# Dancing Bluetooth speaker robot

**Who and why**
- For families and gift buyers who want a small desk speaker that performs. It plays music from a phone and dances to it on two legs.
- Children will grab it, hold its limbs and pull its feet.

**What it must do**
- Walk forwards in short steps, rock from side to side, and hold a pose with both feet turned up on edge.
- Give at least 1 W of music.
- Show simple light patterns through a smooth, closed face.

**Targets**
- Volume: 50,000 a year.
- Standing size: at most 135 mm high, 110 mm wide and 70 mm deep.
- Mass: at most 210 g.
- Playing time: 4 hours with dancing for a fifth of the time.
- Charging: under 3 hours from a 5 V, 1 A USB supply, also when switched off.
- Strength: a brief 50 N downward pull on a foot, and 0.12 N·m at any powered joint held still by hand.
- Factory cost: US$15 or less.

**Must fit**
- Our 7.4 V nominal battery supply, shared with other toys.
- Customers' micro-USB leads, with plug grips up to 10.6 × 8.5 mm.
- Smooth, dry tables indoors, 5 to 35 °C.
- The range's colours, yellow and black, without paint.

**Who makes it**
- We are a toy and small-electronics maker. We have machining, plastics and rubber moulding, sheet-metal work, die cutting, prototype printing, and board and final assembly. Regular suppliers cover castings, springs, turned parts, extrusions, motors, batteries and fasteners.

# The design

## What the dance asks for

I size the loads for an estimated 185 g, or 1.81 N. My own aim is 162 g.

- **Ankle:** the worst moment comes with all the weight on one sole's outer edge. 1.81 N × 29 mm = 0.052 N·m.
- **Hip:** turning a loaded sole on the table, with friction of 0.5 and a mean radius of about 20 mm, asks 0.5 × 1.81 N × 20 mm = 0.018 N·m.
- **Handling:** 50 N down on one foot, and 0.12 N·m at a blocked joint.

## Four joints are enough

| Choice | Taken | Alternative | Why it loses |
|---|---|---|---|
| Powered joints | Two hips turning about vertical axes, two ankles rolling sideways | Two ankles only | Rocks, but can't swing a foot forward |
| | | Six joints | Two more servos, 18 g, two more leads and sockets, against the cost aim |
| Ankle servo | Lying in the foot | Stacked above it in the leg | Carries two 9 g servos higher above the table, so the robot tips more easily |
| Hip support | Separate plain bearing | Leg hung on the servo's spline | A pull on the foot would go through the servo's small output shaft |
| Battery | Two 800 mAh cells in series, 32 g | 1,500 mAh | About 60 g, and 1.5 Ah / 0.4 A = 3.75 h to charge |

To step, the stance ankle leans the body 15°. That lifts the other ankle 37 × sin 15° = 9.6 mm, and both hips then swing the free foot forward. A half, a full and a half step at 20° advance it 2 × 37 × sin 20° = 25 mm if the soles don't slip.

All joints use one 9 g class servo with 0.12 N·m at stall and 0.05 running. The ankle has 0.12 / 0.052 = 2.3 times what it needs at stall. Its worst moment is slightly above the running figure, so standing on one outer edge must be brief.

## Packing the trunk

The pack, 20 mm square and 42 mm tall, stands between the hip servos. Half the pack with its cover takes 11.6 mm; a gap of 0.9 mm and half a servo bring that to 18.5 mm. The hips are therefore 37 mm apart.

The servos' rear lug corners reach 31.6 mm from the body's axis. An inner radius of 32.3 mm clears them, and a 1.7 mm wall makes the trunk 68 mm across.

The main board lies level in the dome, so socket and switch both open through the back. The speaker also faces back, through 13 holes. This leaves the face closed. It is 1.5 mm thick, with a white grid behind it that separates 36 lamps.

The arms don't move. Each is moulded half with the front shell and half with the rear one, which saves separate pieces and joints.

## Feet that fold beside the legs

At 90° each sole stands upright. Its outer edge is 29.8 mm from the ankle, and the body's underside is 32 mm above it, so 2.2 mm remain. The foot's flange passes the leg straps with 0.5 mm: 7.9 mm from the axis against a half width of 7.4 mm.

The leg is a fork. In front, an acetal horn locks the servo's spline to one strap; behind, an acetal idler pin carries the other. Both journals are 9 mm across. Their slots in the foot housing are open below, so the mould needs no side cores for them, and tongues on the sole close them. The rear tongue also stands in a groove of the idler pin and keeps the strap from spreading off.

## Keeping a pull off the servo's shaft

At the hip, a 10.4 mm acetal sleeve runs in a 5.5 mm long collar of the body's floor. Its flange above and the fork's thrust ring below have 0.1 mm of play each. The spline ends 0.4 mm above its socket's floor, so a straight pull can't reach it.

For the 50 N pull:

- **Foot bearings:** the rear one is the shorter, with about 1.1 mm of full-width contact. 25 N / (9 × 1.1 mm) = 2.5 MPa.
- **Fork bridge:** at the hub's edge, 25 N × 14.2 mm / 25 mm³ = 14 MPa.
- **Hip flange:** 50 N on a ring from 11.25 to 12.6 mm across, 25 mm², gives 2 MPa on average.
- **Hub screw:** it alone holds the leg on. With about 5 mm of full thread, 50 N / (π × 2 × 5 mm) = 1.6 MPa.

A blocked hip puts 120 N·mm on the hub's two flats. With about 3.2 mm between the forces, each is 38 N, or an average of roughly 3 MPa on half a flat.

## Materials and moulds

With 24 mouldings in each robot, the year needs 1.2 million. That rules out printing and pays for 16 moulds. The cost aim favours straight pulls: side actions remain only where the shape needs them.

| Pieces | Material | Process and what it asks |
|---|---|---|
| Front and rear shells | Yellow ABS | Moulded, drawn forward and backward; every hole lies along the draw |
| Cradle, cell cover, servo retainers, switch cap, light grid | ABS | Moulded, straight pull; drafted ribs and posts |
| Leg forks | Black PC/ABS, tougher than ABS | Moulded, opened fore and aft, two side cores; one shape serves both legs |
| Strap panels | Black ABS | Moulded; one shape serves all four places |
| Foot housings, handed | Black ABS | Moulded, one side pin for the small vent |
| Soles, handed | Yellow ABS | Moulded in two-plate moulds, with lifters under the hooks' barbs |
| Hip horns, ankle horns, idler pins | Acetal, for sliding on ABS | Moulded; the idler pin needs two side cores for its groove |
| Main and lamp boards | FR4 | Etched, placed and reflowed |
| Speaker gasket, cell tape | Foam | Die-cut |

Servos, speaker, pack, switch, connectors and 21 thread-forming screws are bought. Colour is in the plastic, so nothing is painted.

## Power and moving wires

The pack holds 7.4 V × 0.8 Ah = 5.9 Wh. Music takes about 0.8 W and dancing 2.4 W more. At one fifth dancing that is 1.28 W, or 4.6 h before conversion losses.

A 4 V converter feeds everything but the charger. Its peak is 2.7 A of the 3 A available, with four stalled servos. The slide switch disables this converter and leaves the charger on the pack.

Each ankle lead is three separate cores. Some 55 mm lie free behind the servo and in the idler pin's bore, and share the 120° of ankle travel. The lead then climbs the rear strap under its panel and enters the body through a curved slot behind the hip.

## Assembly and repair

1. Fit the servo and retainer in each foot, join the foot to its fork, then snap on sole and panels.
2. Pass the lead through the floor and screw the hip horn on from above.
3. Fit pack, tape and cover, then the hip servos, then the main board and its plugs.
4. Add the back with the speaker and the front with the lamps. Three screws from behind close the body.

A tester holds each servo at its reference while its spline is engaged. The rest, at most half a tooth or 9°, is stored as a trim.

## Check against the brief

| Target | Verdict |
|---|---|
| 50,000 a year | Met: 16 moulds; the busiest makes 200,000 panels, about 1,700 h at a typical 30 s each |
| 135 × 110 × 70 mm | Met: 121.5 × 96.6 × 60 mm; the round back overhangs the heels |
| 210 g | To be tested: estimate 185 g, over my aim of 162 g |
| Walk, rock, edge pose | To be tested: geometry and torque allow them |
| 1 W of music | To be tested: about 1.2 W expected into 4 Ω |
| Light through the face | To be tested |
| 4 hours | To be tested: little is left after losses, as 4 h × 1.28 W is 87% of 5.9 Wh; if they take more than 13%, the dance must draw less |
| Charging under 3 h, also when off | Time to be tested: 0.8 Ah / 0.4 A = 2 h plus the final taper; charging when off met |
| 50 N on a foot | To be tested: the stresses above are low, but the bending of the 1.5 mm floor and its ledges must be worked out. At a sole's outer edge the pull puts 50 N × 29 mm = 1.45 N·m on the ankle, 12 times the servo's stall: it needs a slip clutch, not in the model yet, unless the gears prove to turn back unharmed |
| 0.12 N·m at a held joint | To be tested: the controller sees a stall and lets the servos go limp |
| 7.4 V supply | Met: 2 × 3.7 V in series |
| Micro-USB grip | Met: recess 12.4 × 9 mm for a grip of 10.6 × 8.5 mm |
| Dry table, 5 to 35 °C | To be tested: no seals are fitted, and if the bare ABS soles slip they need rubber pads |
| Yellow and black, no paint | Met: every outer moulding is coloured right through |
| US$15 | Not costed; one servo type, shared moulds and few side actions serve it, but a priced parts list must precede the moulds |

A fall from a table onto one foot may break a fork or a gear, and a broken ABS fork can cut a child. The forks are therefore moulded in PC/ABS, which is tougher and somewhat dearer. Before release, drop tests from table height must leave no sharp edges or small loose pieces.

Weak spots that remain:

- Hips turned against each other bring the feet together at 16°, so the controller stops such turns at 12°.
- Dancing without a pause empties the pack in under two hours.
- The free ankle cores need a flex test before release, and a longer loop or finer strands if they break.
- The sole's square hooks aren't made to reopen, and the left hip servo covers one of the pack cover's screws. Changing an ankle servo therefore costs a new sole, and changing the pack is slow.

design.py (build123d, millimetres) builds the pieces and their assembly, and ends with product, the parts list, where each made piece names the folder of its shop programs. Its other words: bodies: what moves as one, the first standing still; joins: how the copies of a body hold; joints: a tree, each at 0 in the pose drawn; holds_by: the pair that keeps a setting, or hand, or load; stops: copies that meet at the end of a range; cables: drawn only; order: each copy with the way it comes from, and how far; show: about six seconds of the product at work; yearly: how many are made in a year; spec: the ratings, loads, sizes and flows of such a product; drives: what moves each axis; balances: it walks, flies, swims or balances. Part 1 of 2:

FILE: design.py
"""E1 dancing Bluetooth speaker robot: a capsule body on two forked legs, with a servo at each hip and each ankle."""

import math
from functools import cache

from build123d import *


DRAFT = 0.6  # degrees, on ribs, bosses and hidden faces
PLAY = 0.1  # a side, between mouldings that locate each other
FIT = 0.15  # a side, where that is across the whole body
RUN = 0.25  # on the diameter of a moulded bearing or a locating peg
RIB = 1.2
LEAD_IN, INNER_EDGE = 0.3, 0.5

# Thread-forming screws, 2 mm
SCREW_D, HEAD_D, HEAD_H = 2, 3.8, 1.66
PILOT_D, CLEAR_D, WELL_D, BOSS_D = 1.6, 2.2, 4.4, 4.4

# Axes
HIP_X, ANKLE_Z = 18.5, 13
HIP_SWING, ANKLE_UP, ANKLE_DOWN = 30, 90, 30

# Body
BODY_R, DOME_Z, UNDER_Z = 34, 87.5, 45
FACE_Y, FACE_EDGE, UNDER_EDGE = -19.5, 1.5, 0.4
WALL, FACE_WALL = 1.7, 1.5  # the face is thinner, to let the light through
ROOM_R, ROOM_Y = BODY_R - WALL, FACE_Y + FACE_WALL
TONGUE_T, TONGUE_H = 0.7, 1  # lip along the seam
FLOOR_Z, FLOOR_T, LEDGE = 46.5, 1.5, 2.2  # the floor lies in a groove of both shells
FLOOR_TOP = FLOOR_Z + FLOOR_T
TONGUE_Z = FLOOR_TOP + 2
SEAM_W, SEAM_DEPTH, SEAM_Z = 0.2, 0.2, 97.5  # shadow line over the crown

# Arms, moulded half with each shell
ARM_ROOT, ARM_X, ARM_CROWN, ARM_EDGE, ARM_BLEND, ARM_WALL = 30, 40.2, 50, 0.7, 1.2, 1.7
SHOULDER_R, SHOULDER_Z, ELBOW_TOP, ELBOW_Z, FOREARM_HALF = 8, 86.7, 77, 71.5, 4.8
STUD_X, STUD_HALF, STUD_TOP, STUD_EAVE, STUD_CHIN, STUD_FOOT = 42.9, 2.9, 88.4, 87, 82.5, 78.5
SPINE_X, SPINE_HALF, ROD_X, ROD_HALF, BEAD_Z, BEAD_R = 41, 2.6, 41.9, 1.1, 77.6, 1.35
HAND_X, HAND_SIDE_X, HAND_HALF, HAND_TOP, KNUCKLE_Z = 42.2, 39.6, 5.7, 56.8, 51.5
WRIST_X, WRIST_Z, CROWN_Z = 37, 52.6, 117.3
WELL_FLOOR, WRIST_PILOT, CROWN_PILOT, LAMP_PILOT = 1.9, 4.7, 11.5, 4.7
SLIM_BOSS_D, TIE = 4, 1  # bosses behind a show face are slim, and tied by thin ribs

# Openings in the back
SOUND_Z, SOUND_D, SOUND_RINGS, MOUTH_EDGE = 71.8, 1.8, ((6.3, 4), (12.6, 8)), 0.4
SWITCH_Z, SWITCH_SLOT = 98.9, (7, 3.3)
USB_TURN, USB_FLOOR, USB_WALL = 37, 27.3, 1  # the recess faces outward, so many degrees from the back
RECESS_HALF, RECESS_H = 6.2, 9

# Micro servo, 9 g class
SERVO_L, SERVO_W, SERVO_H, TOWER_H, SHAFT_IN = 22.5, 12, 22.5, 4, 6
LUG_SPAN, LUG_PITCH, LUG_T, LUG_DOWN, LEAD_DOWN = 32, 28, 2.5, 8.1, 23.5
SPLINE_D, SPLINE_ROOT, SPLINE_TEETH, SPLINE_H = 4.8, 4.3, 20, 3.2
SERVO_MID, SERVO_END = SERVO_L / 2 - SHAFT_IN, SERVO_L - SHAFT_IN
SOCKET_DEPTH, HUB_WEB = 2.9, 1.3
HIP_SERVO_Z, ANKLE_SERVO_Y = 57.4, -11.1  # top of the gear tower
SPLINE_ROOM = 0.4  # under the end of a hip's spline, so that the thrust ring carries the body

# Leg fork and its panels
FORK_FRONT, FORK_BACK, FORK_TOP, BRIDGE_Z, FORK_ROOT = -19.2, 25.6, 44.5, 41.3, 5
FORK_MID = (FORK_FRONT + FORK_BACK) / 2
STRAP_W, STRAP_T, STRAP_EDGE, WEB = 14.8, 5.6, 0.4, 1.7
CHANNEL, TROUGH_W, TROUGH_Z, LANE_W = STRAP_T - WEB, 11.4, 42.7, 3  # wire ways
PANEL_W, PANEL_TOP, PANEL_T, TAB_W = 11.7, 42.9, 1.2, 4.6
PANEL_R = 6.1
DOME_R, DOME_H = 5, 0.8
PANEL_SEATS = [(s * PANEL_W / 2, y) for s in (-1, 1) for y in (9, 28.5)]  # from the ankle axis
TOE_W, TOE_R, TOE_T, TOE_ROOT = 4, 7, 1.1, 5
CLIP_T, CLIP_H, CLIP_BARB, CLIP_CATCH, CLIP_NOSE, CLIP_TOP = 1.2, 1.4, 0.6, 7.4, 1.7, 44.3
BRIDGE_RIB_X = 3.1

# Ankle horn and idler pin
PIVOT_D, KEY_L, KEY_T, KEY_FLAT = 9, 7.5, 1.9, 4.8
PIN_END_Y, PIN_BORE, PIN_MOUTH, PIN_SLIT, GROOVE_D = 16.6, 4.4, 0.6, 1.2, 7

# Hip bearing: the horn's sleeve runs in the cradle's collar, between its own flange and the fork's thrust ring
HIP_HUB_D, HUB_FLATS, HUB_TOP, HUB_FIT = 8, 6.4, 50.5, 0.06
SLEEVE_D, HORN_FLANGE_D, HORN_FLANGE_T, THRUST_D = 10.4, 12.6, 1.4, 14.4
COLLAR_D, COLLAR_TOP = 13.8, 52
THRUST_Z, HORN_FLANGE_Z, HUB_SCREW_Z = FLOOR_Z - PLAY, COLLAR_TOP + PLAY, HUB_TOP + HUB_WEB
LEAD_R, LEAD_SLOT = 9.7, 3.6  # the ankle lead's plug passes straight through this slot

# Foot; x runs outward from the ankle axis
PLATE_IN, PLATE_OUT, PLATE_FRONT, PLATE_BACK, PLATE_R = -12.7, 29.8, -26, 29.4, 8
SOLE_T, SOLE_FLOOR, FLANGE_TOP, FOOT_WALL, FOOT_DRAFT = 3, 1.4, 5.1, 1.4, 1.5
BOX_OUT, BOX_FRONT, BOX_BACK, BOX_TOP, BOX_R, BOX_CORNER, BOX_EDGE = 23.4, -13.3, 19.7, 21.8, 7.5, 1.4, 0.8
TRAY_IN, TRAY_OUT, TRAY_FRONT, TRAY_BACK, TRAY_R, TRAY_Z = -7.8, 18.8, -7.8, 15, 3, 20.3
TRAY_LINE = 0.8  # in from the tray's rim
VENT_Y, VENT_Z, VENT_D, VENT_DIMPLE = 4.3, 8.3, 1.5, 2.3
SOLE_PEG_D, SOLE_PEG_Z = 2.4, 1.5
SOLE_PEGS = [(x, y) for x in (-6, 23.1) for y in (-20.4, 23.8)]
RETAINER_T, RETAINER_RIB, RETAINER_Y, RETAINER_X, LUG_RIB = 1.4, 2, 1.8, (-8.5, 19), 1.5
RETAINER_Z = ANKLE_Z - SERVO_W / 2 - RETAINER_T
RETAINER_PITCH, RETAINER_MID = RETAINER_X[1] - RETAINER_X[0], sum(RETAINER_X) / 2
HOOK_OUT, HOOK_YS, HOOK_Z, HOOK_W, HOOK_T, HOOK_BARB = 13.8, (-6.7, 7.7), 12, 3.2, 1.5, 0.75  # out from the retainer's middle

# Cell pack, its box and the speaker
CELL_W, CELL_H, CELL_R, CELL_Y = 20, 42, 2, 3.8  # square in plan: two cells 10 thick, one behind the other
CELL_SWELL = 2  # free room in front of the pack, whose pouches grow thicker with age
CELL_FRONT, CELL_BACK = CELL_Y - CELL_W / 2 - CELL_SWELL, CELL_Y + CELL_W / 2
TAPE_SIZE, TAPE_R, TAPE_T, TAPE_SQUEEZE = (16, 11), 2, 3, 1
CELL_TOP = FLOOR_TOP + CELL_H
TUB_TOP, TUB_WALL, COVER_WALL, COVER_SLOT, EAR_REACH, EAR_T = 58, 1.5, 1.1, 8, 5.9, 1.4
ROOF_Z = CELL_TOP + TAPE_T - TAPE_SQUEEZE
EARS = [(CELL_W / 2 - CELL_R, CELL_FRONT + CELL_R, -40), (0, CELL_BACK - CELL_R, 90)]  # root and direction; the front one turns aside from the lamp board
COVER_SCREWS = [(x + EAR_REACH * math.cos(math.radians(turn)), y + EAR_REACH * math.sin(math.radians(turn))) for x, y, turn in EARS]
SPEAKER_D, SPEAKER_H, SEAT_Y, SEAT_R = 32, 10.5, 27.4, 14.7
GASKET_BORE, GASKET_T, GASKET_SQUEEZE = 28, 2, 0.75  # 30% once the cradle has taken up its play

# Lamp board and light grid
GRID_CELLS, GRID_PITCH, GRID_Z = 6, 7.3, 72.3
GRID_WALL, GRID_PEG_D, GRID_PEG = 1.1, 1.8, (24.6, -14)
GRID_PEGS = [(s * GRID_PEG[0], GRID_PEG[1]) for s in (-1, 1)]
LAMP_Y, LAMP_T, LAMP_SIZE, LAMP_SCREW_X, LAMP_SOCKET = -13.7, 0.8, (56, 45.6), 24.6, (25, 15)

# Main board, parts hanging under it
BOARD_Z, BOARD_T, BOARD_R, BOARD_FRONT, BOARD_GRIP, BOARD_LEAD_IN = 101.3, 1, 28, -17, 2.2, 0.9
BOARD_SCREWS = [(s * 8, 12.6) for s in (-1, 1)]
USB_MOUTH = USB_FLOOR - USB_WALL - PLAY
USB_SIZE, USB_BORE = (7.5, 2.5, 5.2), (6.9, 1.85)  # micro-USB B receptacle
USB_Z = BOARD_Z - USB_SIZE[1] / 2
SWITCH_SIZE, SWITCH_Y, ACTUATOR, ACTUATOR_L, SWITCH_TRAVEL = (8.6, 4.4, 4.7), 22, 2, 4, 2  # C&K OS102011MA1Q
KNOB, KNOB_TIP, CAP_WALL, CAP_DEPTH, CAP_PRESS = (3, 2.8), 33.3, 0.9, 3, 0.06
ACTUATOR_TIP = SWITCH_Y + SWITCH_SIZE[1] / 2 + ACTUATOR_L
PICO, PH = (1.25, 3.0, 3.2, 4.2), (2.0, 3.9, 4.5, 6.0)  # PicoBlade and JST PH: pitch, end room, depth, height
PLUG_HEAD, PLUG_GRIP = 1.5, 0.04
SOCKETS = {  # x, y and turn on the main board
    "left hip": (23, -4.5, 90), "left ankle": (23, 4.5, 90), "right hip": (-23, -4.5, 90), "right ankle": (-23, 4.5, 90),
    "lamp": (16.2, -7.8, 0), "speaker": (0, 17.3, 180), "cell": (-12.6, 19.2, 0),
}

STANDING, HANGING = (Align.CENTER, Align.CENTER, Align.MIN), (Align.CENTER, Align.CENTER, Align.MAX)


def facing(side, y, x=0, z=0):
    """An upright plane that looks forward (-1) or backward (1)."""
    return Plane((x, y, z), x_dir=(-side, 0, 0), z_dir=(0, side, 0))


def slope(length, angle=DRAFT):
    return length * math.tan(math.radians(angle))


def patch(x0, x1, y0, y1, radius=0):
    with BuildSketch() as sketch:
        with Locations(((x0 + x1) / 2, (y0 + y1) / 2)):
            Rectangle(abs(x1 - x0), abs(y1 - y0))
        if radius:
            fillet(sketch.vertices(), radius)
    return sketch.sketch


def d_shape(radius, flat):
    """A disc cut flat toward the face."""
    with BuildSketch() as sketch:
        Circle(radius)
        add(patch(-radius, radius, -radius - 1, flat), mode=Mode.SUBTRACT)
    return sketch.sketch


def pilot(depth):
    """The cored hole for a thread-forming screw, from z = 0 down, with its lead-in."""
    mouth = PILOT_D / 2 + 0.03
    with BuildPart() as hole:
        with BuildSketch(Plane.XZ):
            Polygon((0, 0), (0, -depth), (mouth - slope(depth), -depth), (mouth, -LEAD_IN), (CLEAR_D / 2, 0), align=None)
        revolve(axis=Axis.Z)
    return hole.part


def spline_star(grow=0):
    """The 20-tooth, 4.8 mm output spline of a micro servo."""
    with BuildSketch() as sketch:
        radii = (SPLINE_D / 2 + grow, SPLINE_ROOT / 2 + grow)
        step = math.pi / SPLINE_TEETH
        Polygon(*[(radii[k % 2] * math.cos(k * step), radii[k % 2] * math.sin(k * step)) for k in range(2 * SPLINE_TEETH)], align=None)
    return sketch.sketch


# ---------------------------------------------------------------- body


def capsule(radius, face_y):
    """Trunk and dome, cut flat for the face, and long enough to be trimmed below."""
    low = UNDER_Z - 6
    with BuildPart() as part:
        with BuildSketch(Plane.YZ):
            with BuildLine():
                Polyline((0, DOME_Z + radius), (0, low), (-radius, low), (-radius, DOME_Z))
                RadiusArc((-radius, DOME_Z), (0, DOME_Z + radius), radius)
            make_face()
        revolve(axis=Axis.Z)
        split(bisect_by=facing(1, face_y))
    return part.part


def on_trunk(point):
    return abs(math.hypot(point.X, point.Y, max(point.Z - DOME_Z, 0)) - BODY_R) < 0.01


def arm_outline(inset, bottom):
    """Shoulder, elbow and forearm, seen from the side."""
    wide, narrow = SHOULDER_R - inset, FOREARM_HALF - inset
    flank = [(wide, SHOULDER_Z), (wide, ELBOW_TOP + inset / 4), (narrow, ELBOW_Z + inset / 4), (narrow, bottom)]
    with BuildSketch() as sketch:
        with BuildLine():
            Polyline(*flank, *[(-y, z) for y, z in reversed(flank)])
            ThreePointArc((-wide, SHOULDER_Z), (0, SHOULDER_Z + wide), (wide, SHOULDER_Z))
        make_face()
    return sketch.sketch


def arm():
    """The left arm: a crowned plate and a pointed hand."""
    side_view = Plane.YZ.offset(ARM_ROOT)
    with BuildPart() as plate:
        extrude(side_view * arm_outline(0, HAND_TOP - 2), HAND_X - ARM_ROOT, dir=(1, 0, 0))
        with Locations((ARM_X - ARM_CROWN, 0, SHOULDER_Z)):
            Cylinder(ARM_CROWN, 2 * SHOULDER_Z, rotation=(0, 0, 180), mode=Mode.INTERSECT)
        fillet(plate.faces().sort_by(Axis.X)[-1].edges().filter_by(lambda e: e.center().Z > HAND_TOP), ARM_EDGE)
    with BuildPart() as hand:
        with BuildSketch(side_view):
            eave = HAND_TOP - slope(HAND_HALF, 2)
            Polygon((0, HAND_TOP), (-HAND_HALF, eave), (-HAND_HALF, KNUCKLE_Z), (0, UNDER_Z - 1.6), (HAND_HALF, KNUCKLE_Z), (HAND_HALF, eave), align=None)
        extrude(amount=HAND_X - ARM_ROOT + 1)
        with BuildSketch():
            with BuildLine():
                wide = HAND_HALF + 0.3
                Polyline((HAND_SIDE_X, wide), (ARM_ROOT, wide), (ARM_ROOT, -wide), (HAND_SIDE_X, -wide))
                ThreePointArc((HAND_SIDE_X, -wide), (HAND_X, 0), (HAND_SIDE_X, wide))
            make_face()
        extrude(amount=SHOULDER_Z, mode=Mode.INTERSECT)
        fillet(hand.faces().filter_by(GeomType.CYLINDER)[0].edges(), 0.5)
    return plate.part + hand.part


def arm_trim():
    """The stud on the shoulder, and the stepped rib that runs down to the hand."""
    base = ARM_X - 1.2
    with BuildPart() as stud:
        with BuildSketch(Plane.YZ.offset(base)):
            Polygon((0, STUD_TOP), (-STUD_HALF, STUD_EAVE), (-STUD_HALF, STUD_CHIN), (-SPINE_HALF + 0.5, STUD_FOOT),
                    (SPINE_HALF - 0.5, STUD_FOOT), (STUD_HALF, STUD_CHIN), (STUD_HALF, STUD_EAVE), align=None)
        extrude(amount=STUD_X - base)
        with BuildSketch(Plane.XZ):
            Polygon((STUD_X, STUD_CHIN), (ARM_X, STUD_FOOT), (STUD_X + 1, STUD_FOOT), (STUD_X + 1, STUD_CHIN), align=None)
        extrude(amount=SHOULDER_R, both=True, mode=Mode.SUBTRACT)
        fillet(stud.edges().filter_by(lambda e: e.center().X > ARM_X + 1), 0.5)
    with BuildPart() as trim:
        add(stud.part)
        for x, half, top, edge in ((SPINE_X, SPINE_HALF, STUD_CHIN + 1, 0.7), (ROD_X, ROD_HALF, BEAD_Z, 0.8)):
            extrude(Plane.XY.offset(HAND_TOP - 1) * patch(base - 1, x, -half, half, edge), top - HAND_TOP + 1)
        with Locations((ROD_X + 0.2 - BEAD_R, 0, BEAD_Z)):
            Sphere(BEAD_R, rotation=(0, 0, 180))
    return trim.part


@cache
def skin():
    """The whole outside of the body."""
    with BuildPart() as body:
        add(capsule(BODY_R, FACE_Y))
        fillet(body.faces().sort_by(Axis.Y)[0].edges().sort_by(Axis.Z)[1:], FACE_EDGE)
        with PolarLocations(0, 2):
            add(arm())
        roots = body.edges().filter_by(lambda e: e.center().Z > UNDER_Z - 3 and all(on_trunk(e @ t) and abs((e @ t).Y) < SHOULDER_R + 1 < abs((e @ t).X) for t in (0, 0.5, 1)))
        fillet(roots, ARM_BLEND)
        with PolarLocations(0, 2):
            add(arm_trim())
        with BuildSketch(Plane.YZ):
            reach = BODY_R + 1
            Polygon((0, UNDER_Z), (-reach, UNDER_Z + slope(reach)), (-reach, 0), (reach, 0), (reach, UNDER_Z + slope(reach)), align=None)
        extrude(amount=STUD_X + 1, both=True, mode=Mode.SUBTRACT)
        underside = body.faces().filter_by(lambda f: f.normal_at().Z < -0.99)
        fillet(underside.edges().filter_by(lambda e: e.length < 2 * BODY_R or abs(e.center().Y) > 1), UNDER_EDGE)
    return body.part


def seam_band(inner, outer, low=TONGUE_Z):
    """A strip along the seam, from above the floor on one side over the crown to the other."""
    with BuildSketch() as sketch:
        for radius, mode in ((outer, Mode.ADD), (inner, Mode.SUBTRACT)):
            with BuildLine():
                Polyline((radius, DOME_Z), (radius, low), (-radius, low), (-radius, DOME_Z))
                ThreePointArc((-radius, DOME_Z), (0, DOME_Z + radius), (radius, DOME_Z))
            make_face(mode=mode)
    return sketch.sketch


def seam_line():
    """The fine groove where the shells meet over the crown."""
    with BuildPart() as groove:
        extrude(facing(-1, 0) * seam_band(BODY_R - SEAM_DEPTH, BODY_R + 1), SEAM_W, dir=(0, 1, 0))
        split(bisect_by=Plane.XY.offset(SEAM_Z))
    return groove.part


def floor_opening(side):
    """The room's outline, less the ledge that carries the floor."""
    return Pos(0, -side * LEDGE) * d_shape(ROOM_R, ROOM_Y)


def hand_hollow(side):
    """Cores the left hand out round its screw's boss, or below the screw's well"""
    half, top = HAND_HALF - FACE_WALL, (HAND_TOP - FACE_WALL if side < 0 else WRIST_Z - WELL_D / 2 - RIB)
    with BuildPart() as hollow:
        with BuildSketch(facing(side, 0)):
            add(patch(-side * (BODY_R + PLAY), -side * HAND_X, UNDER_Z + ARM_WALL, top))
        extrude(amount=half, taper=2)
        with BuildSketch(Plane.YZ.offset(ARM_ROOT)):
            Polygon((0, UNDER_Z + 1), (half, KNUCKLE_Z + 0.5), (half, HAND_TOP), (-half, HAND_TOP), (-half, KNUCKLE_Z + 0.5), align=None)
        extrude(amount=HAND_X - ARM_ROOT, mode=Mode.INTERSECT)
        with BuildSketch():
            Polygon((ARM_ROOT, 0), (HAND_X - FACE_WALL, 0), (HAND_SIDE_X - 0.3, side * half), (ARM_ROOT, side * half), align=None)
        extrude(amount=HAND_TOP, dir=(0, 0, 1), mode=Mode.INTERSECT)
    return hollow.part


def arm_pocket(side):
    """The hollow of the left arm in one shell"""
    low = WRIST_Z + WELL_D / 2 + (ARM_WALL if side > 0 else -0.5)
    with BuildPart() as pocket:
        extrude(Plane.YZ.offset(BODY_R - 1) * arm_outline(ARM_WALL, low - 1), STUD_X - BODY_R, dir=(1, 0, 0))
        with BuildSketch(facing(side, 0)):
            add(patch(-side * (BODY_R + PLAY), -side * (ARM_X - ARM_WALL), low, SHOULDER_Z + SHOULDER_R))
        extrude(amount=SHOULDER_R, taper=2, mode=Mode.INTERSECT)
        with BuildSketch(facing(side, 0)):
            add(patch(-side * (BODY_R + 2), -side * (STUD_X - ARM_WALL), STUD_CHIN, STUD_EAVE - 1))
        extrude(amount=STUD_HALF - ARM_WALL)
        add(hand_hollow(side))
        if side < 0:
            with BuildSketch(facing(1, -HAND_HALF, WRIST_X, WRIST_Z)):
                Circle(SLIM_BOSS_D / 2 + slope(HAND_HALF))
                Rectangle(HAND_X - ARM_ROOT, TIE + 0.1)
            extrude(amount=HAND_HALF, taper=DRAFT, mode=Mode.SUBTRACT)
    return pocket.part


def half_shell(side):
    """The hollow front (-1) or rear (1) half of the skin, with the groove for the floor."""
    with BuildPart() as room:
        add(capsule(ROOM_R, ROOM_Y))
        fillet(room.faces().sort_by(Axis.Y)[0].edges().sort_by(Axis.Z)[1:], INNER_EDGE)
        for low, high in ((0, FLOOR_Z - PLAY), (FLOOR_TOP + PLAY, FLOOR_TOP + PLAY + RIB)):
            with BuildSketch(Plane.XY.offset(low)):
                Circle(BODY_R)
                add(floor_opening(side), mode=Mode.SUBTRACT)
            extrude(amount=high - low, mode=Mode.SUBTRACT)
    with BuildPart() as shell:
        add(skin())
        split(bisect_by=facing(side, 0))
        add(room.part, mode=Mode.SUBTRACT)
        add([arm_pocket(side), arm_pocket(side).mirror(Plane.YZ)], mode=Mode.SUBTRACT)
    return shell.part


def board_clip(side, x):
    """A notched rib that slides over the main board's edge as the shell goes on"""
    edge = math.sqrt(BOARD_R**2 - (abs(x) - RIB / 2) ** 2) if side > 0 else -BOARD_FRONT
    tip, low, high = edge - BOARD_GRIP, BOARD_Z - PLAY, BOARD_Z + BOARD_T + PLAY
    with BuildPart() as clip:
        with BuildSketch(facing(-side, side * (tip + 8), x, BOARD_Z + BOARD_T / 2)):
            Rectangle(RIB + 0.1, 6.4)
        extrude(amount=8, taper=DRAFT)
        with BuildSketch(Plane.YZ.offset(x)):
            notch = [(tip, low - BOARD_LEAD_IN), (tip + 1.2, low), (edge + FIT, low), (edge + FIT, high), (tip + 1.2, high), (tip, high + BOARD_LEAD_IN)]
            Polygon(*[(side * y, z) for y, z in notch], align=None)
        extrude(amount=RIB, both=True, mode=Mode.SUBTRACT)
    return clip.part


def in_wall(features):
    """Ribs and bosses, cut off in the middle of the shell's wall."""
    with BuildPart() as part:
        add(features)
        add(capsule(BODY_R - WALL / 2, FACE_Y + FACE_WALL / 2), mode=Mode.INTERSECT)
    return part.part


SHELL_SCREWS = [(-WRIST_X, WRIST_Z), (WRIST_X, WRIST_Z), (0, CROWN_Z)]


@cache
def make_front_shell():
    with BuildPart() as inside:
        with BuildSketch(facing(1, FACE_Y, 0, CROWN_Z)):
            Circle(BOSS_D / 2 + slope(-FACE_Y))
        extrude(amount=-FACE_Y, taper=DRAFT)
        with BuildSketch(facing(1, FACE_Y, 0, GRID_Z)):
            with Locations((LAMP_SCREW_X, 0)):
                Circle(SLIM_BOSS_D / 2 + slope(LAMP_Y - FACE_Y))
                Rectangle(2 * SLIM_BOSS_D, TIE + 0.1, align=(Align.MIN, Align.CENTER))
            mirror(about=Plane.YZ)
        extrude(amount=LAMP_Y - FACE_Y, taper=DRAFT)
        add([board_clip(-1, x) for x in (-11, 11)])
    with BuildPart() as shell:
        add(half_shell(-1))
        add(in_wall(inside.part))
        extrude(facing(-1, 0) * seam_band(ROOM_R - PLAY, ROOM_R + TONGUE_T + PLAY, TONGUE_Z - PLAY), TONGUE_H + PLAY, dir=(0, -1, 0), mode=Mode.SUBTRACT)
        for (x, z), depth in zip(SHELL_SCREWS, (WRIST_PILOT, WRIST_PILOT, CROWN_PILOT)):
            with Locations(facing(1, 0, x, z)):
                add(pilot(depth), mode=Mode.SUBTRACT)
        with Locations(*[facing(1, LAMP_Y, x, GRID_Z) for x in (-LAMP_SCREW_X, LAMP_SCREW_X)]):
            add(pilot(LAMP_PILOT), mode=Mode.SUBTRACT)
    return shell.part


def usb_recess(grow=0, behind=0):
    """The pocket for the plug's grip; its inner side runs along the draw."""
    turn = lambda across, out: Vector(across, out).rotate(Axis.Z, -USB_TURN)
    floor, half = USB_FLOOR - behind, RECESS_HALF + grow
    inner_x = turn(-RECESS_HALF, USB_FLOOR).X - grow
    inner = turn((inner_x - turn(0, floor).X) / turn(1, 0).X, floor)
    far = BODY_R + 4
    with BuildPart() as pocket:
        with BuildSketch(Plane.XY.offset(DOME_Z)):
            Polygon(inner, turn(half, floor), turn(half, far), (inner.X + slope(10, 2) * (1 if grow else -1), far), align=None)
        extrude(amount=BODY_R)
        with BuildSketch(Plane.YZ):
            near_h, far_h = RECESS_H / 2 + grow - 0.1, RECESS_H / 2 + grow + 0.4
            Polygon((10, USB_Z - near_h), (far, USB_Z - far_h), (far, USB_Z + far_h), (10, USB_Z + near_h), align=None)
        extrude(amount=far, mode=Mode.INTERSECT)
    return pocket.part


def crown_well(grow=0):
    """The sunk seat of the screw in the crown."""
    with BuildPart() as well:
        with BuildSketch(facing(-1, BODY_R, 0, CROWN_Z)):
            Circle(WELL_D / 2 + grow + slope(BODY_R))
        extrude(amount=BODY_R - max(WELL_FLOOR - 2 * grow, 0), taper=DRAFT)
    return well.part


@cache
def make_rear_shell():
    with BuildPart() as inside:
        with BuildSketch(facing(-1, BODY_R, 0, SOUND_Z)):
            Circle(SPEAKER_D / 2 + 0.2)
            with PolarLocations(SPEAKER_D / 2 + 0.6, 4, 45):
                Rectangle(2.4, RIB + 0.2)
        extrude(amount=BODY_R - SEAT_Y + 3, taper=DRAFT)
        with BuildSketch(facing(-1, SEAT_Y, 0, SOUND_Z)):
            Circle(SPEAKER_D / 2 + 0.15)
        extrude(amount=4, mode=Mode.SUBTRACT)
        with BuildSketch(facing(1, SEAT_Y, 0, SOUND_Z)):
            Circle(SEAT_R)
        extrude(amount=BODY_R - SEAT_Y, taper=DRAFT, mode=Mode.SUBTRACT)
        add([crown_well(RIB), usb_recess(RIB, USB_WALL), *[board_clip(1, x) for x in (-20, -5.6, 5.6)]])
    with BuildPart() as shell:
        add(half_shell(1))
        add(in_wall(inside.part))
        extrude(facing(-1, 0) * seam_band(ROOM_R, ROOM_R + TONGUE_T), TONGUE_H, dir=(0, -1, 0))
        add([crown_well(), usb_recess(), seam_line()], mode=Mode.SUBTRACT)
        with BuildSketch(facing(-1, HAND_HALF + 2)):
            with Locations(*SHELL_SCREWS[:2]):
                Circle(WELL_D / 2)
        extrude(amount=HAND_HALF + 2 - WELL_FLOOR, taper=DRAFT, mode=Mode.SUBTRACT)
        with BuildSketch(facing(1, 0)):
            with Locations(*SHELL_SCREWS):
                Circle(CLEAR_D / 2)
        extrude(amount=WELL_FLOOR + 1, mode=Mode.SUBTRACT)
        with BuildSketch(facing(-1, BODY_R + 1)):
            with Locations((0, SOUND_Z)):
                Circle(SOUND_D / 2)
                for radius, count in SOUND_RINGS:
                    with PolarLocations(radius, count):
                        Circle(SOUND_D / 2)
            with Locations((0, SWITCH_Z)):
                Rectangle(*SWITCH_SLOT)
            with Locations(((USB_FLOOR - USB_WALL / 2) * math.sin(math.radians(USB_TURN)), USB_Z)):  # micro-USB B plug
                Polygon((-3.3, -1.3), (3.3, -1.3), (3.3, 0.4), (2.5, 1.3), (-2.5, 1.3), (-3.3, 0.4), align=None)
        extrude(amount=BODY_R / 2 + 1, mode=Mode.SUBTRACT)
        back = shell.faces().filter_by(lambda f: f.geom_type in (GeomType.CYLINDER, GeomType.SPHERE) and all(on_trunk(v.center()) for v in f.vertices()))
        mouths = [wire for face in back for wire in face.inner_wires() if wire.center().Y > BODY_R / 2]
        fillet([edge for wire in mouths for edge in wire.edges()], MOUTH_EDGE)
    return shell.part


HIP_LUG_Z = HIP_SERVO_Z + LUG_DOWN
HIP_SCREWS = [(s * HIP_X, SERVO_MID + k * LUG_PITCH / 2) for s in (1, -1) for k in (-1, 1)]
SPEAKER_Y = SEAT_Y - GASKET_T + GASKET_SQUEEZE
KEY_H, POST_CORE = 2.5, 8.5  # the tub's keys in the cover's slots; the holes under the servo posts


def cell_outline(grow):
    """The pack, and the room that it swells into."""
    half = CELL_W / 2 + grow
    return patch(-half, half, CELL_FRONT - grow, CELL_BACK + grow, CELL_R + grow)


def cover_ears():
    """The lugs at a front corner of the cell and behind it, by which its cover is screwed to the tub."""
    with BuildSketch() as sketch:
        for screw, (_, _, turn) in zip(COVER_SCREWS, EARS):
            with Locations(Pos(*screw) * Rot(0, 0, turn)):
                Circle(BOSS_D / 2)
                Rectangle(EAR_REACH, BOSS_D, align=(Align.MAX, Align.CENTER))
    return sketch.sketch


@cache
def make_cradle():
    """The body's floor, with the hip bearings, the servo posts and the tub that the cell stands in"""
    top = Plane.XY.offset(FLOOR_TOP)
    hips = [(-HIP_X, 0), (HIP_X, 0)]
    tub_h, tub_out = TUB_TOP - FLOOR_TOP, CELL_W / 2 + FIT + TUB_WALL
    with BuildPart() as cradle:
        extrude(Plane.XY.offset(FLOOR_Z) * d_shape(ROOM_R - FIT, ROOM_Y + FIT), FLOOR_T)
        for outline in (cell_outline(FIT + TUB_WALL), cover_ears()):
            extrude(top * outline, tub_h, taper=DRAFT)
        with BuildSketch(Plane.XY.offset(TUB_TOP)):  # keys for the cover
            add(patch(0.2 - tub_out, tub_out - 0.2, CELL_Y + FIT - COVER_SLOT / 2, CELL_Y - FIT + COVER_SLOT / 2))
        extrude(amount=KEY_H, taper=DRAFT)
        chamfer(cradle.edges().group_by(Axis.Z)[-1].filter_by(Axis.X), 2 * LEAD_IN)
        extrude(Plane.XY.offset(TUB_TOP + KEY_H) * cell_outline(FIT + slope(tub_h + KEY_H)), tub_h + KEY_H, dir=(0, 0, -1), taper=DRAFT, mode=Mode.SUBTRACT)
        with BuildSketch(top):  # servo posts, and the ribs that the servos stand against
            for x, y in HIP_SCREWS:
                with Locations((x, y)):
                    Circle(BOSS_D / 2 + 0.2)
            for s in (1, -1):
                add(patch(s * (HIP_X - SERVO_W / 2), s * (HIP_X + SERVO_W / 2 - 1), SERVO_END + PLAY, SERVO_END + PLAY + TUB_WALL))
        extrude(amount=HIP_LUG_Z - FLOOR_TOP, taper=DRAFT)
        with BuildSketch(top):
            add([patch(s * (HIP_X - BOSS_D / 2), s * (HIP_X + BOSS_D / 2), SERVO_END + 1, SERVO_MID + LUG_PITCH / 2 - 1.1) for s in (1, -1)])
        extrude(amount=HIP_LUG_Z - FLOOR_TOP, taper=DRAFT)
        with BuildSketch(top):  # collars, tied to the tub and buttressed toward the rim
            with Locations(*hips):
                Circle(COLLAR_D / 2)
            for s in (1, -1):
                add(patch(s * (tub_out - 0.5), s * HIP_X, -3.5, 3.5))
                add(patch(s * HIP_X, s * (ROOM_R - LEDGE), -TUB_WALL / 2, TUB_WALL / 2))
        extrude(amount=COLLAR_TOP - FLOOR_TOP, taper=DRAFT)
        bore, length = (SLEEVE_D + RUN) / 2, COLLAR_TOP - FLOOR_Z
        with Locations(*[(x, y, FLOOR_Z) for x, y in hips]):
            Cone(bore - slope(length), bore, length, align=STANDING, mode=Mode.SUBTRACT)
        with Locations(*[(x, y, COLLAR_TOP) for x, y in hips]):
            Cone(bore - LEAD_IN, bore + LEAD_IN, 2 * LEAD_IN, align=HANGING, mode=Mode.SUBTRACT)
        with Locations(*[(x, y, HIP_LUG_Z) for x, y in HIP_SCREWS], *[(x, y, TUB_TOP) for x, y in COVER_SCREWS]):
            add(pilot(8.5), mode=Mode.SUBTRACT)
        with BuildSketch(Plane.XY.offset(FLOOR_Z)):  # the posts are cored from below
            with Locations(*HIP_SCREWS):
                Circle(CLEAR_D / 2)
        extrude(amount=POST_CORE, taper=DRAFT, mode=Mode.SUBTRACT)
        with BuildSketch(top):  # the ankle leads swing in these slots
            with Locations(*hips):
                SlotArc(Edge.make_circle(LEAD_R, start_angle=93 - HIP_SWING, end_angle=87 + HIP_SWING), LEAD_SLOT)
        extrude(amount=-FLOOR_T, mode=Mode.SUBTRACT)
    return cradle.part


def cover_room(grow=0):
    """The inside of the cell's cover."""
    height = ROOF_Z - TUB_TOP
    with BuildPart() as room:
        extrude(Plane.XY.offset(TUB_TOP) * cell_outline(FIT + slope(height) + grow), height + grow, taper=DRAFT)
        fillet(room.edges().group_by(Axis.Z)[-1], INNER_EDGE + grow / 2)
    return room.part


def cover_slots():
    """Through both sides of the cover: the cell's lead lies in one, and the tub's keys in both."""
    with BuildPart() as slots:
        with BuildSketch(Plane.YZ.offset(-CELL_W)):
            low, high = COVER_SLOT / 2, COVER_SLOT / 2 - slope(ROOF_Z - TUB_TOP, 3)
            Polygon((CELL_Y - low, TUB_TOP), (CELL_Y + low, TUB_TOP), (CELL_Y + high, ROOF_Z), (CELL_Y - high, ROOF_Z), align=None)
        extrude(amount=2 * CELL_W)
    return slots.part


@cache
def make_cell_cover():
    """Shuts the cell in, carries the main board on its roof, and presses the speaker onto its gasket"""
    with BuildPart() as cover:
        add(cover_room(COVER_WALL))
        extrude(Plane.XY.offset(TUB_TOP) * cover_ears(), EAR_T)
        with BuildSketch(facing(1, CELL_BACK)):  # the rib behind the speaker's magnet
            Polygon((-0.8, TUB_TOP), (0.8, TUB_TOP), (0.6, SOUND_Z + 5), (-0.6, SOUND_Z + 5), align=None)
        extrude(amount=SPEAKER_Y - SPEAKER_H - CELL_BACK)
        with BuildSketch(Plane.XY.offset(ROOF_Z)):
            with Locations(*BOARD_SCREWS):
                Circle(BOSS_D / 2)
        extrude(amount=BOARD_Z - ROOF_Z, taper=DRAFT)
        add([cover_room(), cover_slots()], mode=Mode.SUBTRACT)
        with Locations(*[(x, y, BOARD_Z) for x, y in BOARD_SCREWS]):
            add(pilot(BOARD_Z - ROOF_Z - COVER_WALL), mode=Mode.SUBTRACT)
        with Locations(*[(x, y, TUB_TOP + EAR_T) for x, y in COVER_SCREWS]):
            Hole(CLEAR_D / 2, EAR_T)
    return cover.part


@cache
def make_light_grid():
    """Square cells behind the face, one for each lamp; it stands on the lamp board."""
    size, depth = GRID_CELLS * GRID_PITCH + GRID_WALL, LAMP_Y - ROOM_Y
    with BuildPart() as grid:
        with BuildSketch():
            RectangleRounded(size, size, 1)
        extrude(amount=depth, taper=DRAFT)
        with BuildSketch():
            with Locations((0, GRID_PEG[1])):
                SlotCenterToCenter(2 * GRID_PEG[0], 4)
            Rectangle(size - 1, size - 1, mode=Mode.SUBTRACT)
        extrude(amount=RIB)
        with BuildSketch(Plane.XY.offset(depth).rotated((180, 0, 0))):
            with GridLocations(GRID_PITCH, GRID_PITCH, GRID_CELLS, GRID_CELLS):
                Rectangle(GRID_PITCH - GRID_WALL + 0.1, GRID_PITCH - GRID_WALL + 0.1)
        extrude(amount=depth, taper=DRAFT, mode=Mode.SUBTRACT)
        with BuildSketch():
            with Locations(*GRID_PEGS):
                Circle(GRID_PEG_D / 2)
        extrude(amount=-LAMP_T - 0.5)
        chamfer(grid.edges().group_by(Axis.Z)[0], LEAD_IN)
    return grid.part


@cache
def make_lamp_board():
    """Carries the lamps, and clamps the grid against the face"""
    with BuildPart() as board:
        with BuildSketch():
            RectangleRounded(*LAMP_SIZE, 4)
            with GridLocations(2 * LAMP_SCREW_X, 0, 2, 1):
                Circle(CLEAR_D / 2, mode=Mode.SUBTRACT)
            with Locations(*GRID_PEGS):
                Circle(GRID_PEG_D / 2 + PLAY, mode=Mode.SUBTRACT)
        extrude(amount=LAMP_T)
    return board.part


@cache
def make_main_board():
    """Drawn with its parts on top; it is fitted upside down"""
    with BuildPart() as board:
        with BuildSketch():
            add(d_shape(BOARD_R, BOARD_FRONT))
            with PolarLocations(USB_MOUTH - 0.5, 1, 90 + USB_TURN):
                Rectangle(BOARD_R, BOARD_R, align=(Align.MIN, Align.CENTER), mode=Mode.SUBTRACT)
            with Locations(*BOARD_SCREWS):
                Circle(CLEAR_D / 2, mode=Mode.SUBTRACT)
        extrude(amount=BOARD_T)
    return board.part


@cache
def make_switch_cap():
    """The slider in the back. Its cup is pressed onto the switch's actuator, whose tip is at z = 0, and is too large to leave by the slot."""
    with BuildPart() as cap:
        with BuildSketch(Plane.XY.offset(-CAP_DEPTH)):
            RectangleRounded(ACTUATOR + 2 * CAP_WALL + PLAY, ACTUATOR + 2 * CAP_WALL + PLAY, INNER_EDGE)
        extrude(amount=CAP_DEPTH + CAP_WALL, taper=DRAFT)
        with BuildSketch(Plane.XY.offset(CAP_WALL)):
            Rectangle(*KNOB)
        extrude(amount=KNOB_TIP - ACTUATOR_TIP - CAP_WALL, taper=DRAFT)
        chamfer(cap.edges().group_by(Axis.Z)[-1], INNER_EDGE)
        with BuildSketch():
            Rectangle(ACTUATOR - CAP_PRESS, ACTUATOR - CAP_PRESS)
        extrude(amount=-CAP_DEPTH, mode=Mode.SUBTRACT)
        chamfer(cap.faces().sort_by(Axis.Z)[0].inner_wires()[0].edges(), LEAD_IN)
    return cap.part


@cache
def make_speaker_gasket():
    """Self-adhesive foam ring, at its free thickness; seat and speaker squeeze it from both sides"""
    with BuildPart() as ring:
        with BuildSketch():
            Circle(SPEAKER_D / 2)
            Circle(GASKET_BORE / 2, mode=Mode.SUBTRACT)
        extrude(amount=GASKET_T)
    return ring.part


@cache
def make_cell_tape():
    """Double-sided foam tape, at its free thickness; squeezed under the cover, it sticks the pack to the roof and leaves it free to swell"""
    with BuildPart() as tape:
        with BuildSketch():
            RectangleRounded(*TAPE_SIZE, TAPE_R)
        extrude(amount=TAPE_T)
    return tape.part


# ---------------------------------------------------------------- leg


def panel_outline(grow=0, tab_top=FORK_TOP):
    """A strap panel about the ankle axis: a strip with a round end and a tab."""
    with BuildSketch() as sketch:
        Circle(PANEL_R + grow)
        add(patch(-PANEL_W / 2 - grow, PANEL_W / 2 + grow, 0, PANEL_TOP - ANKLE_Z + grow))
        add(patch(-TAB_W / 2 - grow, TAB_W / 2 + grow, 0, tab_top - ANKLE_Z))
    return sketch.sketch


def fork_window():
    """The room between the straps, seen from the side."""
    lean = slope(BRIDGE_Z)
    front, back = FORK_FRONT + STRAP_T, FORK_BACK - STRAP_T
    with BuildSketch(Plane.YZ) as window:
        Polygon((front - lean, 0), (back + lean, 0), (back, BRIDGE_Z), (front, BRIDGE_Z), align=None)
        fillet(window.vertices().group_by(Axis.Y)[-1], FORK_ROOT)
    return window.sketch


def fork_trough():
    """Pockets at both ends of the solid bridge, for the panels' clips, and the lane of the ankle lead; their floor follows the roots of the straps"""
    front, back = FORK_FRONT + CHANNEL, FORK_BACK - CHANNEL
    with BuildPart() as trough:
        with BuildSketch(Plane.XY.offset(FORK_TOP)):
            for end, inward in ((FORK_FRONT, 1), (FORK_BACK, -1)):
                add(patch(-TROUGH_W / 2, TROUGH_W / 2, end, end + inward * (CLIP_CATCH - PLAY)))
                add(patch(-BRIDGE_RIB_X - PLAY, BRIDGE_RIB_X + PLAY, end, end + inward * (CLIP_CATCH + CLIP_NOSE + LEAD_IN)))
            add(patch(-LANE_W / 2, LANE_W / 2, LEAD_R - 1, FORK_BACK))
        extrude(amount=FORK_ROOT + 1, dir=(0, 0, -1), taper=DRAFT)
        with BuildSketch(Plane.YZ):
            add(patch(front, back, 0, FORK_TOP))
            add(patch(front, back, -10, TROUGH_Z, FORK_ROOT + WEB), mode=Mode.SUBTRACT)
        extrude(amount=STRAP_W, both=True, mode=Mode.INTERSECT)
    return trough.part


def bridge_ribs():
    """They brace the thrust ring; nibs at their ends catch the panels' clips"""
    front, back, foot = FORK_FRONT + STRAP_T, FORK_BACK - STRAP_T, BRIDGE_Z - RIB
    with BuildPart() as ribs:
        with BuildSketch(Plane.XY.offset(foot)):
            add(patch(BRIDGE_RIB_X, BRIDGE_RIB_X + WEB - PLAY, front, back))
            for end, catch in ((front, FORK_FRONT + CLIP_CATCH), (back, FORK_BACK - CLIP_CATCH)):
                add(patch(TAB_W / 2 + PLAY / 2, BRIDGE_RIB_X, end, catch))
            mirror(about=Plane.YZ)
        extrude(amount=THRUST_Z - foot, taper=DRAFT)
        with BuildSketch(Plane.YZ):
            Polygon((front, foot), (back, foot), (back, FORK_TOP), (11, FORK_TOP), (5, THRUST_Z), (-5, THRUST_Z), (-11, FORK_TOP), (front, FORK_TOP), align=None)
        extrude(amount=STRAP_W, both=True, mode=Mode.INTERSECT)
    return ribs.part


def hip_hub(grow=0):
    """The peg on the bridge; its two flats take the hip horn's torque"""
    with BuildPart() as hub:
        with BuildSketch(Plane.XY.offset(FORK_TOP)):
            Circle((HIP_HUB_D + grow) / 2)
            Rectangle(HIP_HUB_D + 1, HUB_FLATS + grow, mode=Mode.INTERSECT)
        extrude(amount=HUB_TOP - FORK_TOP, taper=DRAFT)
    return hub.part


def toe_window(top=0, low=-STRAP_W):
    """The opening in a strap's round end that takes the panel's toe; the strap's face is z = 0"""
    with BuildPart() as window:
        extrude(Plane.XY.offset(PLAY - PANEL_T) * patch(-TOE_W / 2 - FIT, TOE_W / 2 + FIT, low, top), -TOE_T - 4 * PLAY)
    return window.part


STRAP_FACES = [facing(-1, FORK_FRONT, 0, ANKLE_Z), facing(1, FORK_BACK, 0, ANKLE_Z)]


@cache
def make_fork():
    with BuildPart() as fork:
        for side in (-1, 1):
            with BuildSketch(facing(side, FORK_MID, 0, ANKLE_Z)):
                Circle(STRAP_W / 2)
                add(patch(-STRAP_W / 2, STRAP_W / 2, 0, FORK_TOP))
            extrude(amount=FORK_BACK - FORK_MID, taper=DRAFT)
        split(bisect_by=Plane.XY.offset(FORK_TOP), keep=Keep.BOTTOM)
        ends = fork.edges().group_by(Axis.Y)
        fillet((ends[0] + ends[-1]).filter_by(lambda e: e.center().Z < FORK_TOP - 1), STRAP_EDGE)
        add(fork_trough(), mode=Mode.SUBTRACT)
        add(bridge_ribs())
        extrude(fork_window(), STRAP_W, both=True, mode=Mode.SUBTRACT)
        for face in STRAP_FACES:  # channel, seats and pivot hole under each panel
            with BuildSketch(face.reverse() * Rot(0, 0, 180)):
                add(panel_outline(PLAY, FORK_TOP + 1))
            extrude(amount=CHANNEL, taper=DRAFT, mode=Mode.SUBTRACT)
            with BuildSketch(face.offset(-CHANNEL)):
                with Locations(*PANEL_SEATS):
                    Rectangle(2, 1)
            extrude(amount=CHANNEL - PANEL_T)
            with Locations(face):
                add(toe_window(), mode=Mode.SUBTRACT)
            with BuildSketch(face):
                Circle((PIVOT_D + FIT) / 2)
            extrude(amount=-STRAP_T - 1, mode=Mode.SUBTRACT)
        with BuildSketch(Plane.XY.offset(FORK_TOP)):  # thrust ring
            Circle(THRUST_D / 2)
        extrude(amount=THRUST_Z - FORK_TOP)
        with Locations((0, 0, FORK_TOP)):
            Cylinder(SLEEVE_D / 2 + LEAD_IN, THRUST_Z - FORK_TOP, align=STANDING, mode=Mode.SUBTRACT)
        add(hip_hub())
        chamfer(fork.edges().group_by(Axis.Z)[-1], LEAD_IN)
        with Locations((0, 0, HUB_TOP)):
            add(pilot(HUB_TOP - TROUGH_Z), mode=Mode.SUBTRACT)
        with Locations((0, 0, BRIDGE_Z)):  # cores the hub's root
            Cylinder(SLIM_BOSS_D / 2, TROUGH_Z - BRIDGE_Z, align=STANDING, mode=Mode.SUBTRACT)
    return fork.part

@cache
def make_hip_horn():
    """Screwed onto the fork's hub through the cradle's collar. It carries the leg, so the servo's spline, which stands free in its top, gives only torque"""
    foot, top, flange_top = FORK_TOP + LEAD_IN, HIP_SERVO_Z - SPLINE_H - SPLINE_ROOM + SOCKET_DEPTH, HORN_FLANGE_Z + HORN_FLANGE_T
    with BuildPart() as horn:
        with BuildSketch(Plane.XZ):
            Polygon((0, foot), (SLEEVE_D / 2 - slope(HORN_FLANGE_Z - foot), foot), (SLEEVE_D / 2, HORN_FLANGE_Z), (HORN_FLANGE_D / 2, HORN_FLANGE_Z),
                    (HORN_FLANGE_D / 2, flange_top), (HIP_HUB_D / 2 + slope(top - flange_top), flange_top), (HIP_HUB_D / 2, top), (0, top), align=None)
        revolve(axis=Axis.Z)
        add(hip_hub(HUB_FIT), mode=Mode.SUBTRACT)
        chamfer(horn.edges().group_by(Axis.Z)[0], LEAD_IN)
        extrude(Plane.XY.offset(top) * spline_star(0.03), SOCKET_DEPTH, dir=(0, 0, -1), mode=Mode.SUBTRACT)
        with Locations((0, 0, top)):
            Cone(SPLINE_ROOT / 2 - 0.1, SPLINE_D / 2 + 0.2, 0.5, align=HANGING, mode=Mode.SUBTRACT)
            CounterBoreHole(CLEAR_D / 2, HEAD_D / 2 + 0.2, top - HUB_SCREW_Z, top - HUB_TOP)
    return horn.part


def panel_clips():
    """Two arms behind the tab. Their square barbs don't cam out; a tweezer pinches them free once the leg is off"""
    out, top, catch, tip = TAB_W / 2, CLIP_TOP - ANKLE_Z, -CLIP_CATCH, -CLIP_CATCH - CLIP_NOSE
    with BuildPart() as clips:
        with BuildSketch(Plane.XZ.offset(-top)):
            Polygon((out - CLIP_T, -PANEL_T), (out - CLIP_T + 0.07, catch), (out - 0.7, tip), (out - 0.1, tip), (out + CLIP_BARB, catch - 0.5),
                    (out + CLIP_BARB, catch), (out, catch), (out, -PANEL_T), align=None)
            mirror(about=Plane.YZ)
        extrude(amount=CLIP_H)
        with BuildSketch(Plane.XY.offset(-PANEL_T)):
            add(patch(-TAB_W, TAB_W, top - CLIP_H, top))
        extrude(amount=-tip, dir=(0, 0, -1), taper=DRAFT, mode=Mode.INTERSECT)
    return clips.part


@cache
def make_strap_panel():
    """Its show face lies at z = 0. Its toe hooks into the strap's end, then its clips snap in over the bridge."""
    with BuildPart() as panel:
        extrude(panel_outline(), -PANEL_T)
        with BuildSketch(Plane.XZ):
            with BuildLine():
                Polyline((0, DOME_H), (0, 0), (DOME_R, 0))
                TangentArc((0, DOME_H), (DOME_R, 0), tangent=(1, 0))
            make_face()
        revolve(axis=Axis.Z)
        with BuildSketch(Plane.XY.offset(-PANEL_T)):  # toe
            Circle(TOE_R)
            add(patch(-TOE_W / 2, TOE_W / 2, -TOE_R, -TOE_ROOT), mode=Mode.INTERSECT)
        extrude(amount=-TOE_T)
        add(panel_clips())
    return panel.part


SPLINE_END, PIN_L = ANKLE_SERVO_Y - SPLINE_H - FORK_FRONT, FORK_BACK - PIN_END_Y  # these three from the strap's face
GROOVE_AT, GROOVE_W = FORK_BACK - BOX_BACK, FOOT_WALL + 2 * FIT


def pivot_blank(length):
    """A journal on a plate that keys into the strap's channel; the strap's face is z = 0"""
    half = PANEL_W / 2
    with BuildPart() as pivot:
        with BuildSketch(Plane.XY.offset(-CHANNEL)) as key:
            Circle(half)
            add(patch(-half, half, 0, KEY_L))
            fillet(key.vertices().group_by(Axis.Y)[-1], 1)
            add(patch(-half, half, -half - 1, -KEY_FLAT), mode=Mode.SUBTRACT)  # clears the panel's toe
        extrude(amount=KEY_T)
        with BuildSketch(Plane.XY.offset(-length)):
            Circle(PIVOT_D / 2)
        extrude(amount=length - CHANNEL)
        chamfer(pivot.edges().group_by(Axis.Z)[0], LEAD_IN)
    return pivot.part


@cache
def make_ankle_horn():
    """Locks the ankle servo's spline to the front strap."""
    length = SPLINE_END + SOCKET_DEPTH
    with BuildPart() as horn:
        add(pivot_blank(length))
        extrude(Plane.XY.offset(-length) * spline_star(0.03), SOCKET_DEPTH, mode=Mode.SUBTRACT)
        with Locations((0, 0, -length)):
            Cone(SPLINE_D / 2 + 0.2, SPLINE_ROOT / 2 - 0.1, 0.5, align=STANDING, mode=Mode.SUBTRACT)
        with BuildSketch(Plane.XY.rotated((180, 0, 0))):
            Circle(WELL_D / 2 + 0.05)
        extrude(amount=SPLINE_END - HUB_WEB, taper=1, mode=Mode.SUBTRACT)
        Hole(CLEAR_D / 2, length)
    return horn.part


def pin_passage():
    """The idler pin's bore with its rounded mouths, the notch by which the lead leaves it, and the slit through which the cores are laid in."""
    mouth = PIN_BORE / 2 + PIN_MOUTH
    with BuildPart() as passage:
        with BuildSketch(Plane.XZ):
            add(patch(0, mouth, -PIN_L - 1, 0))
            add(patch(PIN_BORE / 2, PIVOT_D, -PIN_L, -CHANNEL, PIN_MOUTH), mode=Mode.SUBTRACT)
        revolve(axis=Axis.Z)
        extrude(Plane.XY.offset(-CHANNEL) * patch(-mouth, mouth, 0, KEY_L + 1), CHANNEL)
        extrude(patch(-PIN_SLIT / 2 - slope(PIN_L), PIN_SLIT / 2 + slope(PIN_L), -KEY_L, 0), PIN_L + 1, dir=(0, 0, -1), taper=DRAFT)
    return passage.part


@cache
def make_idler_pin():
    """Carries the foot in the rear strap. The sole's tongue comes up into its groove like a circlip, and so ties the strap to the foot."""
    with BuildPart() as pin:
        add(pivot_blank(PIN_L))
        with BuildSketch(Plane.XY.offset(-GROOVE_AT)):
            Circle(PIVOT_D)
            Circle(GROOVE_D / 2, mode=Mode.SUBTRACT)
        extrude(amount=-GROOVE_W, mode=Mode.SUBTRACT)
        add(pin_passage(), mode=Mode.SUBTRACT)
    return pin.part


# ---------------------------------------------------------------- foot


def plate_outline(inset=0, wider=0):
    return patch(PLATE_IN + inset - wider, PLATE_OUT - inset, PLATE_FRONT + inset, PLATE_BACK - inset, PLATE_R - inset)


def foot_box(inset=0, wider=0):
    """The servo's box on the foot: round at the front corners, square behind."""
    with BuildPart() as box:
        with BuildSketch(Plane.XY.offset(SOLE_T)) as plan:
            add(patch(PLATE_IN + inset - wider, BOX_OUT - inset, BOX_FRONT + inset, BOX_BACK - inset))
            fillet(plan.vertices().group_by(Axis.Y)[0], BOX_R - inset)
            fillet(plan.vertices().group_by(Axis.Y)[-1].sort_by(Axis.X)[0 if inset else 1:], BOX_CORNER)
        extrude(amount=BOX_TOP - inset - SOLE_T, taper=FOOT_DRAFT)
        fillet(box.edges().group_by(Axis.Z)[-1], INNER_EDGE if inset else BOX_EDGE)
    return box.part


def tray(grow=0, top=BOX_TOP):
    """The shallow recess on top of the box."""
    with BuildPart() as part:
        with BuildSketch(Plane.XY.offset(top)):
            add(patch(TRAY_IN - grow, TRAY_OUT + grow, TRAY_FRONT - grow, TRAY_BACK + grow, TRAY_R + grow))
        extrude(amount=top - TRAY_Z + grow, dir=(0, 0, -1), taper=8)
        fillet(part.edges().group_by(Axis.Z)[0], INNER_EDGE)
    return part.part


def vent():
    """The small hole in the inner wall, with its dimple."""
    with BuildPart() as hole:
        with BuildSketch(Plane.XY.offset(VENT_Z)):
            sunk = (VENT_DIMPLE - VENT_D) / 2 + slope(VENT_Z - SOLE_T, FOOT_DRAFT)
            with Locations((PLATE_IN, VENT_Y)):
                Polygon((0, 0), (FOOT_WALL + 0.5, 0), (FOOT_WALL + 0.5, VENT_D / 2), (sunk, VENT_D / 2), (0, VENT_D / 2 + sunk), align=None)
        revolve(axis=Axis((0, VENT_Y, VENT_Z), (1, 0, 0)))
    return hole.part


SPLINE_WAY = ANKLE_SERVO_Y - SPLINE_H - RUN  # the front slot runs on into the flange, to let the spline pass


def pivot_slots():
    """Bearings for horn and idler pin, open below, where the sole's tongues close them."""
    with BuildPart() as slots:
        for start, end in ((SPLINE_WAY, ANKLE_SERVO_Y), (PIN_END_Y - 1, BOX_BACK)):
            with BuildSketch(facing(1, start)):
                radius = (PIVOT_D + RUN) / 2
                with BuildLine():
                    Polyline((radius, ANKLE_Z), (radius + slope(ANKLE_Z), 0), (-radius - slope(ANKLE_Z), 0), (-radius, ANKLE_Z))
                    ThreePointArc((-radius, ANKLE_Z), (0, ANKLE_Z + radius), (radius, ANKLE_Z))
                make_face()
            extrude(amount=end - start)
    return slots.part


@cache
def make_left_foot_housing():
    roof = ANKLE_Z + SERVO_W / 2 + PLAY
    under = FLANGE_TOP - FOOT_WALL
    with BuildPart() as flange:
        extrude(Plane.XY.offset(SOLE_T) * plate_outline(wider=0.3), FLANGE_TOP - SOLE_T, taper=FOOT_DRAFT)
        fillet(flange.edges().group_by(Axis.Z)[-1], BOX_EDGE)
    with BuildPart() as ribs:  # they hold the servo by its lugs and take the retainer's screws
        with BuildSketch(Plane.XY.offset(BOX_TOP - 1)):
            lug = ANKLE_SERVO_Y + LUG_DOWN
            for (near, far), x in zip(((-SHAFT_IN - PLAY, PLATE_IN + 1), (SERVO_END + PLAY, BOX_OUT - 1)), RETAINER_X):
                add(patch(near, far, lug - LUG_RIB, lug - PLAY / 2))
                add(patch(near, far, lug + LUG_T + PLAY / 2, RETAINER_Y + LUG_RIB))
                with Locations((x, RETAINER_Y)):
                    Circle(BOSS_D / 2)
        extrude(amount=BOX_TOP - 1 - RETAINER_Z - RETAINER_T, dir=(0, 0, -1), taper=DRAFT)
        with Locations(*[Plane((x, RETAINER_Y, RETAINER_Z + RETAINER_T), z_dir=(0, 0, -1)) for x in RETAINER_X]):
            add(pilot(SERVO_W), mode=Mode.SUBTRACT)
        with BuildSketch(Plane.XY.offset(BOX_TOP - 1)):  # the saddle on the idler pin's head
            add(patch(-PIVOT_D / 2 - 1, PIVOT_D / 2 + 1, PIN_END_Y, BOX_BACK - FOOT_WALL + LEAD_IN))
        extrude(amount=BOX_TOP - 1 - ANKLE_Z - 2, dir=(0, 0, -1), taper=DRAFT)
    with BuildPart() as housing:
        add(foot_box(wider=0.8))
        add(flange.part)
        split(bisect_by=Plane((PLATE_IN, 0, SOLE_T), z_dir=(1, 0, -slope(1, FOOT_DRAFT))))
        inner_wall = housing.faces().sort_by(Axis.X)[0]
        fillet(inner_wall.edges().filter_by(GeomType.LINE).filter_by(lambda e: FLANGE_TOP < e.center().Z < TRAY_Z), BOX_EDGE / 2)
        add(foot_box(FOOT_WALL), mode=Mode.SUBTRACT)
        extrude(Plane.XY.offset(SOLE_T) * plate_outline(FOOT_WALL + 0.1), under - SOLE_T, mode=Mode.SUBTRACT)
        add(tray(TRAY_Z - roof, BOX_TOP - FOOT_WALL / 2))
        add(ribs.part)
        add([tray(), pivot_slots()], mode=Mode.SUBTRACT)
        with BuildSketch(Plane.XY.offset(TRAY_Z)):  # the fine line round the tray's floor
            for inset, mode in ((TRAY_LINE, Mode.ADD), (TRAY_LINE + LEAD_IN, Mode.SUBTRACT)):
                add(patch(TRAY_IN + inset, TRAY_OUT - inset, TRAY_FRONT + inset, TRAY_BACK - inset, TRAY_R - inset), mode=mode)
        extrude(amount=-SEAM_DEPTH, mode=Mode.SUBTRACT)
        add(vent(), mode=Mode.SUBTRACT)
        with BuildSketch(Plane.XY.offset(SOLE_PEG_Z)):
            with Locations(*SOLE_PEGS):
                Circle((SOLE_PEG_D - RUN) / 2)
        extrude(amount=under - SOLE_PEG_Z)
        chamfer(housing.edges().group_by(Axis.Z)[0], LEAD_IN)
    return housing.part


@cache
def make_right_foot_housing():
    with BuildPart() as housing:
        add(make_left_foot_housing())
        mirror(about=Plane.YZ, mode=Mode.REPLACE)
    return housing.part


def sole_hooks():
    """A pair of the four that snap through the retainer and over its posts. Their square barbs don't cam out, and each bears about 30 N"""
    back, crest, catch, tip = HOOK_OUT - HOOK_T, HOOK_OUT + HOOK_BARB, HOOK_Z + PLAY / 2, HOOK_Z + 2.4
    with BuildPart() as hooks:
        with BuildSketch(Plane.XZ):
            Polygon((back - 0.1, SOLE_FLOOR), (crest, SOLE_FLOOR), (crest, SOLE_T), (HOOK_OUT, SOLE_T + 0.5), (HOOK_OUT, catch), (crest, catch),
                    (crest, catch + 0.6), (HOOK_OUT - 0.3, tip), (back + 0.04, tip), align=None)
            mirror(about=Plane.YZ)
        extrude(amount=HOOK_W, both=True)
        with BuildSketch(Plane.XY.offset(SOLE_FLOOR)):
            Rectangle(2 * crest + 1, HOOK_W)
        extrude(amount=tip, taper=DRAFT, mode=Mode.INTERSECT)
    return hooks.part
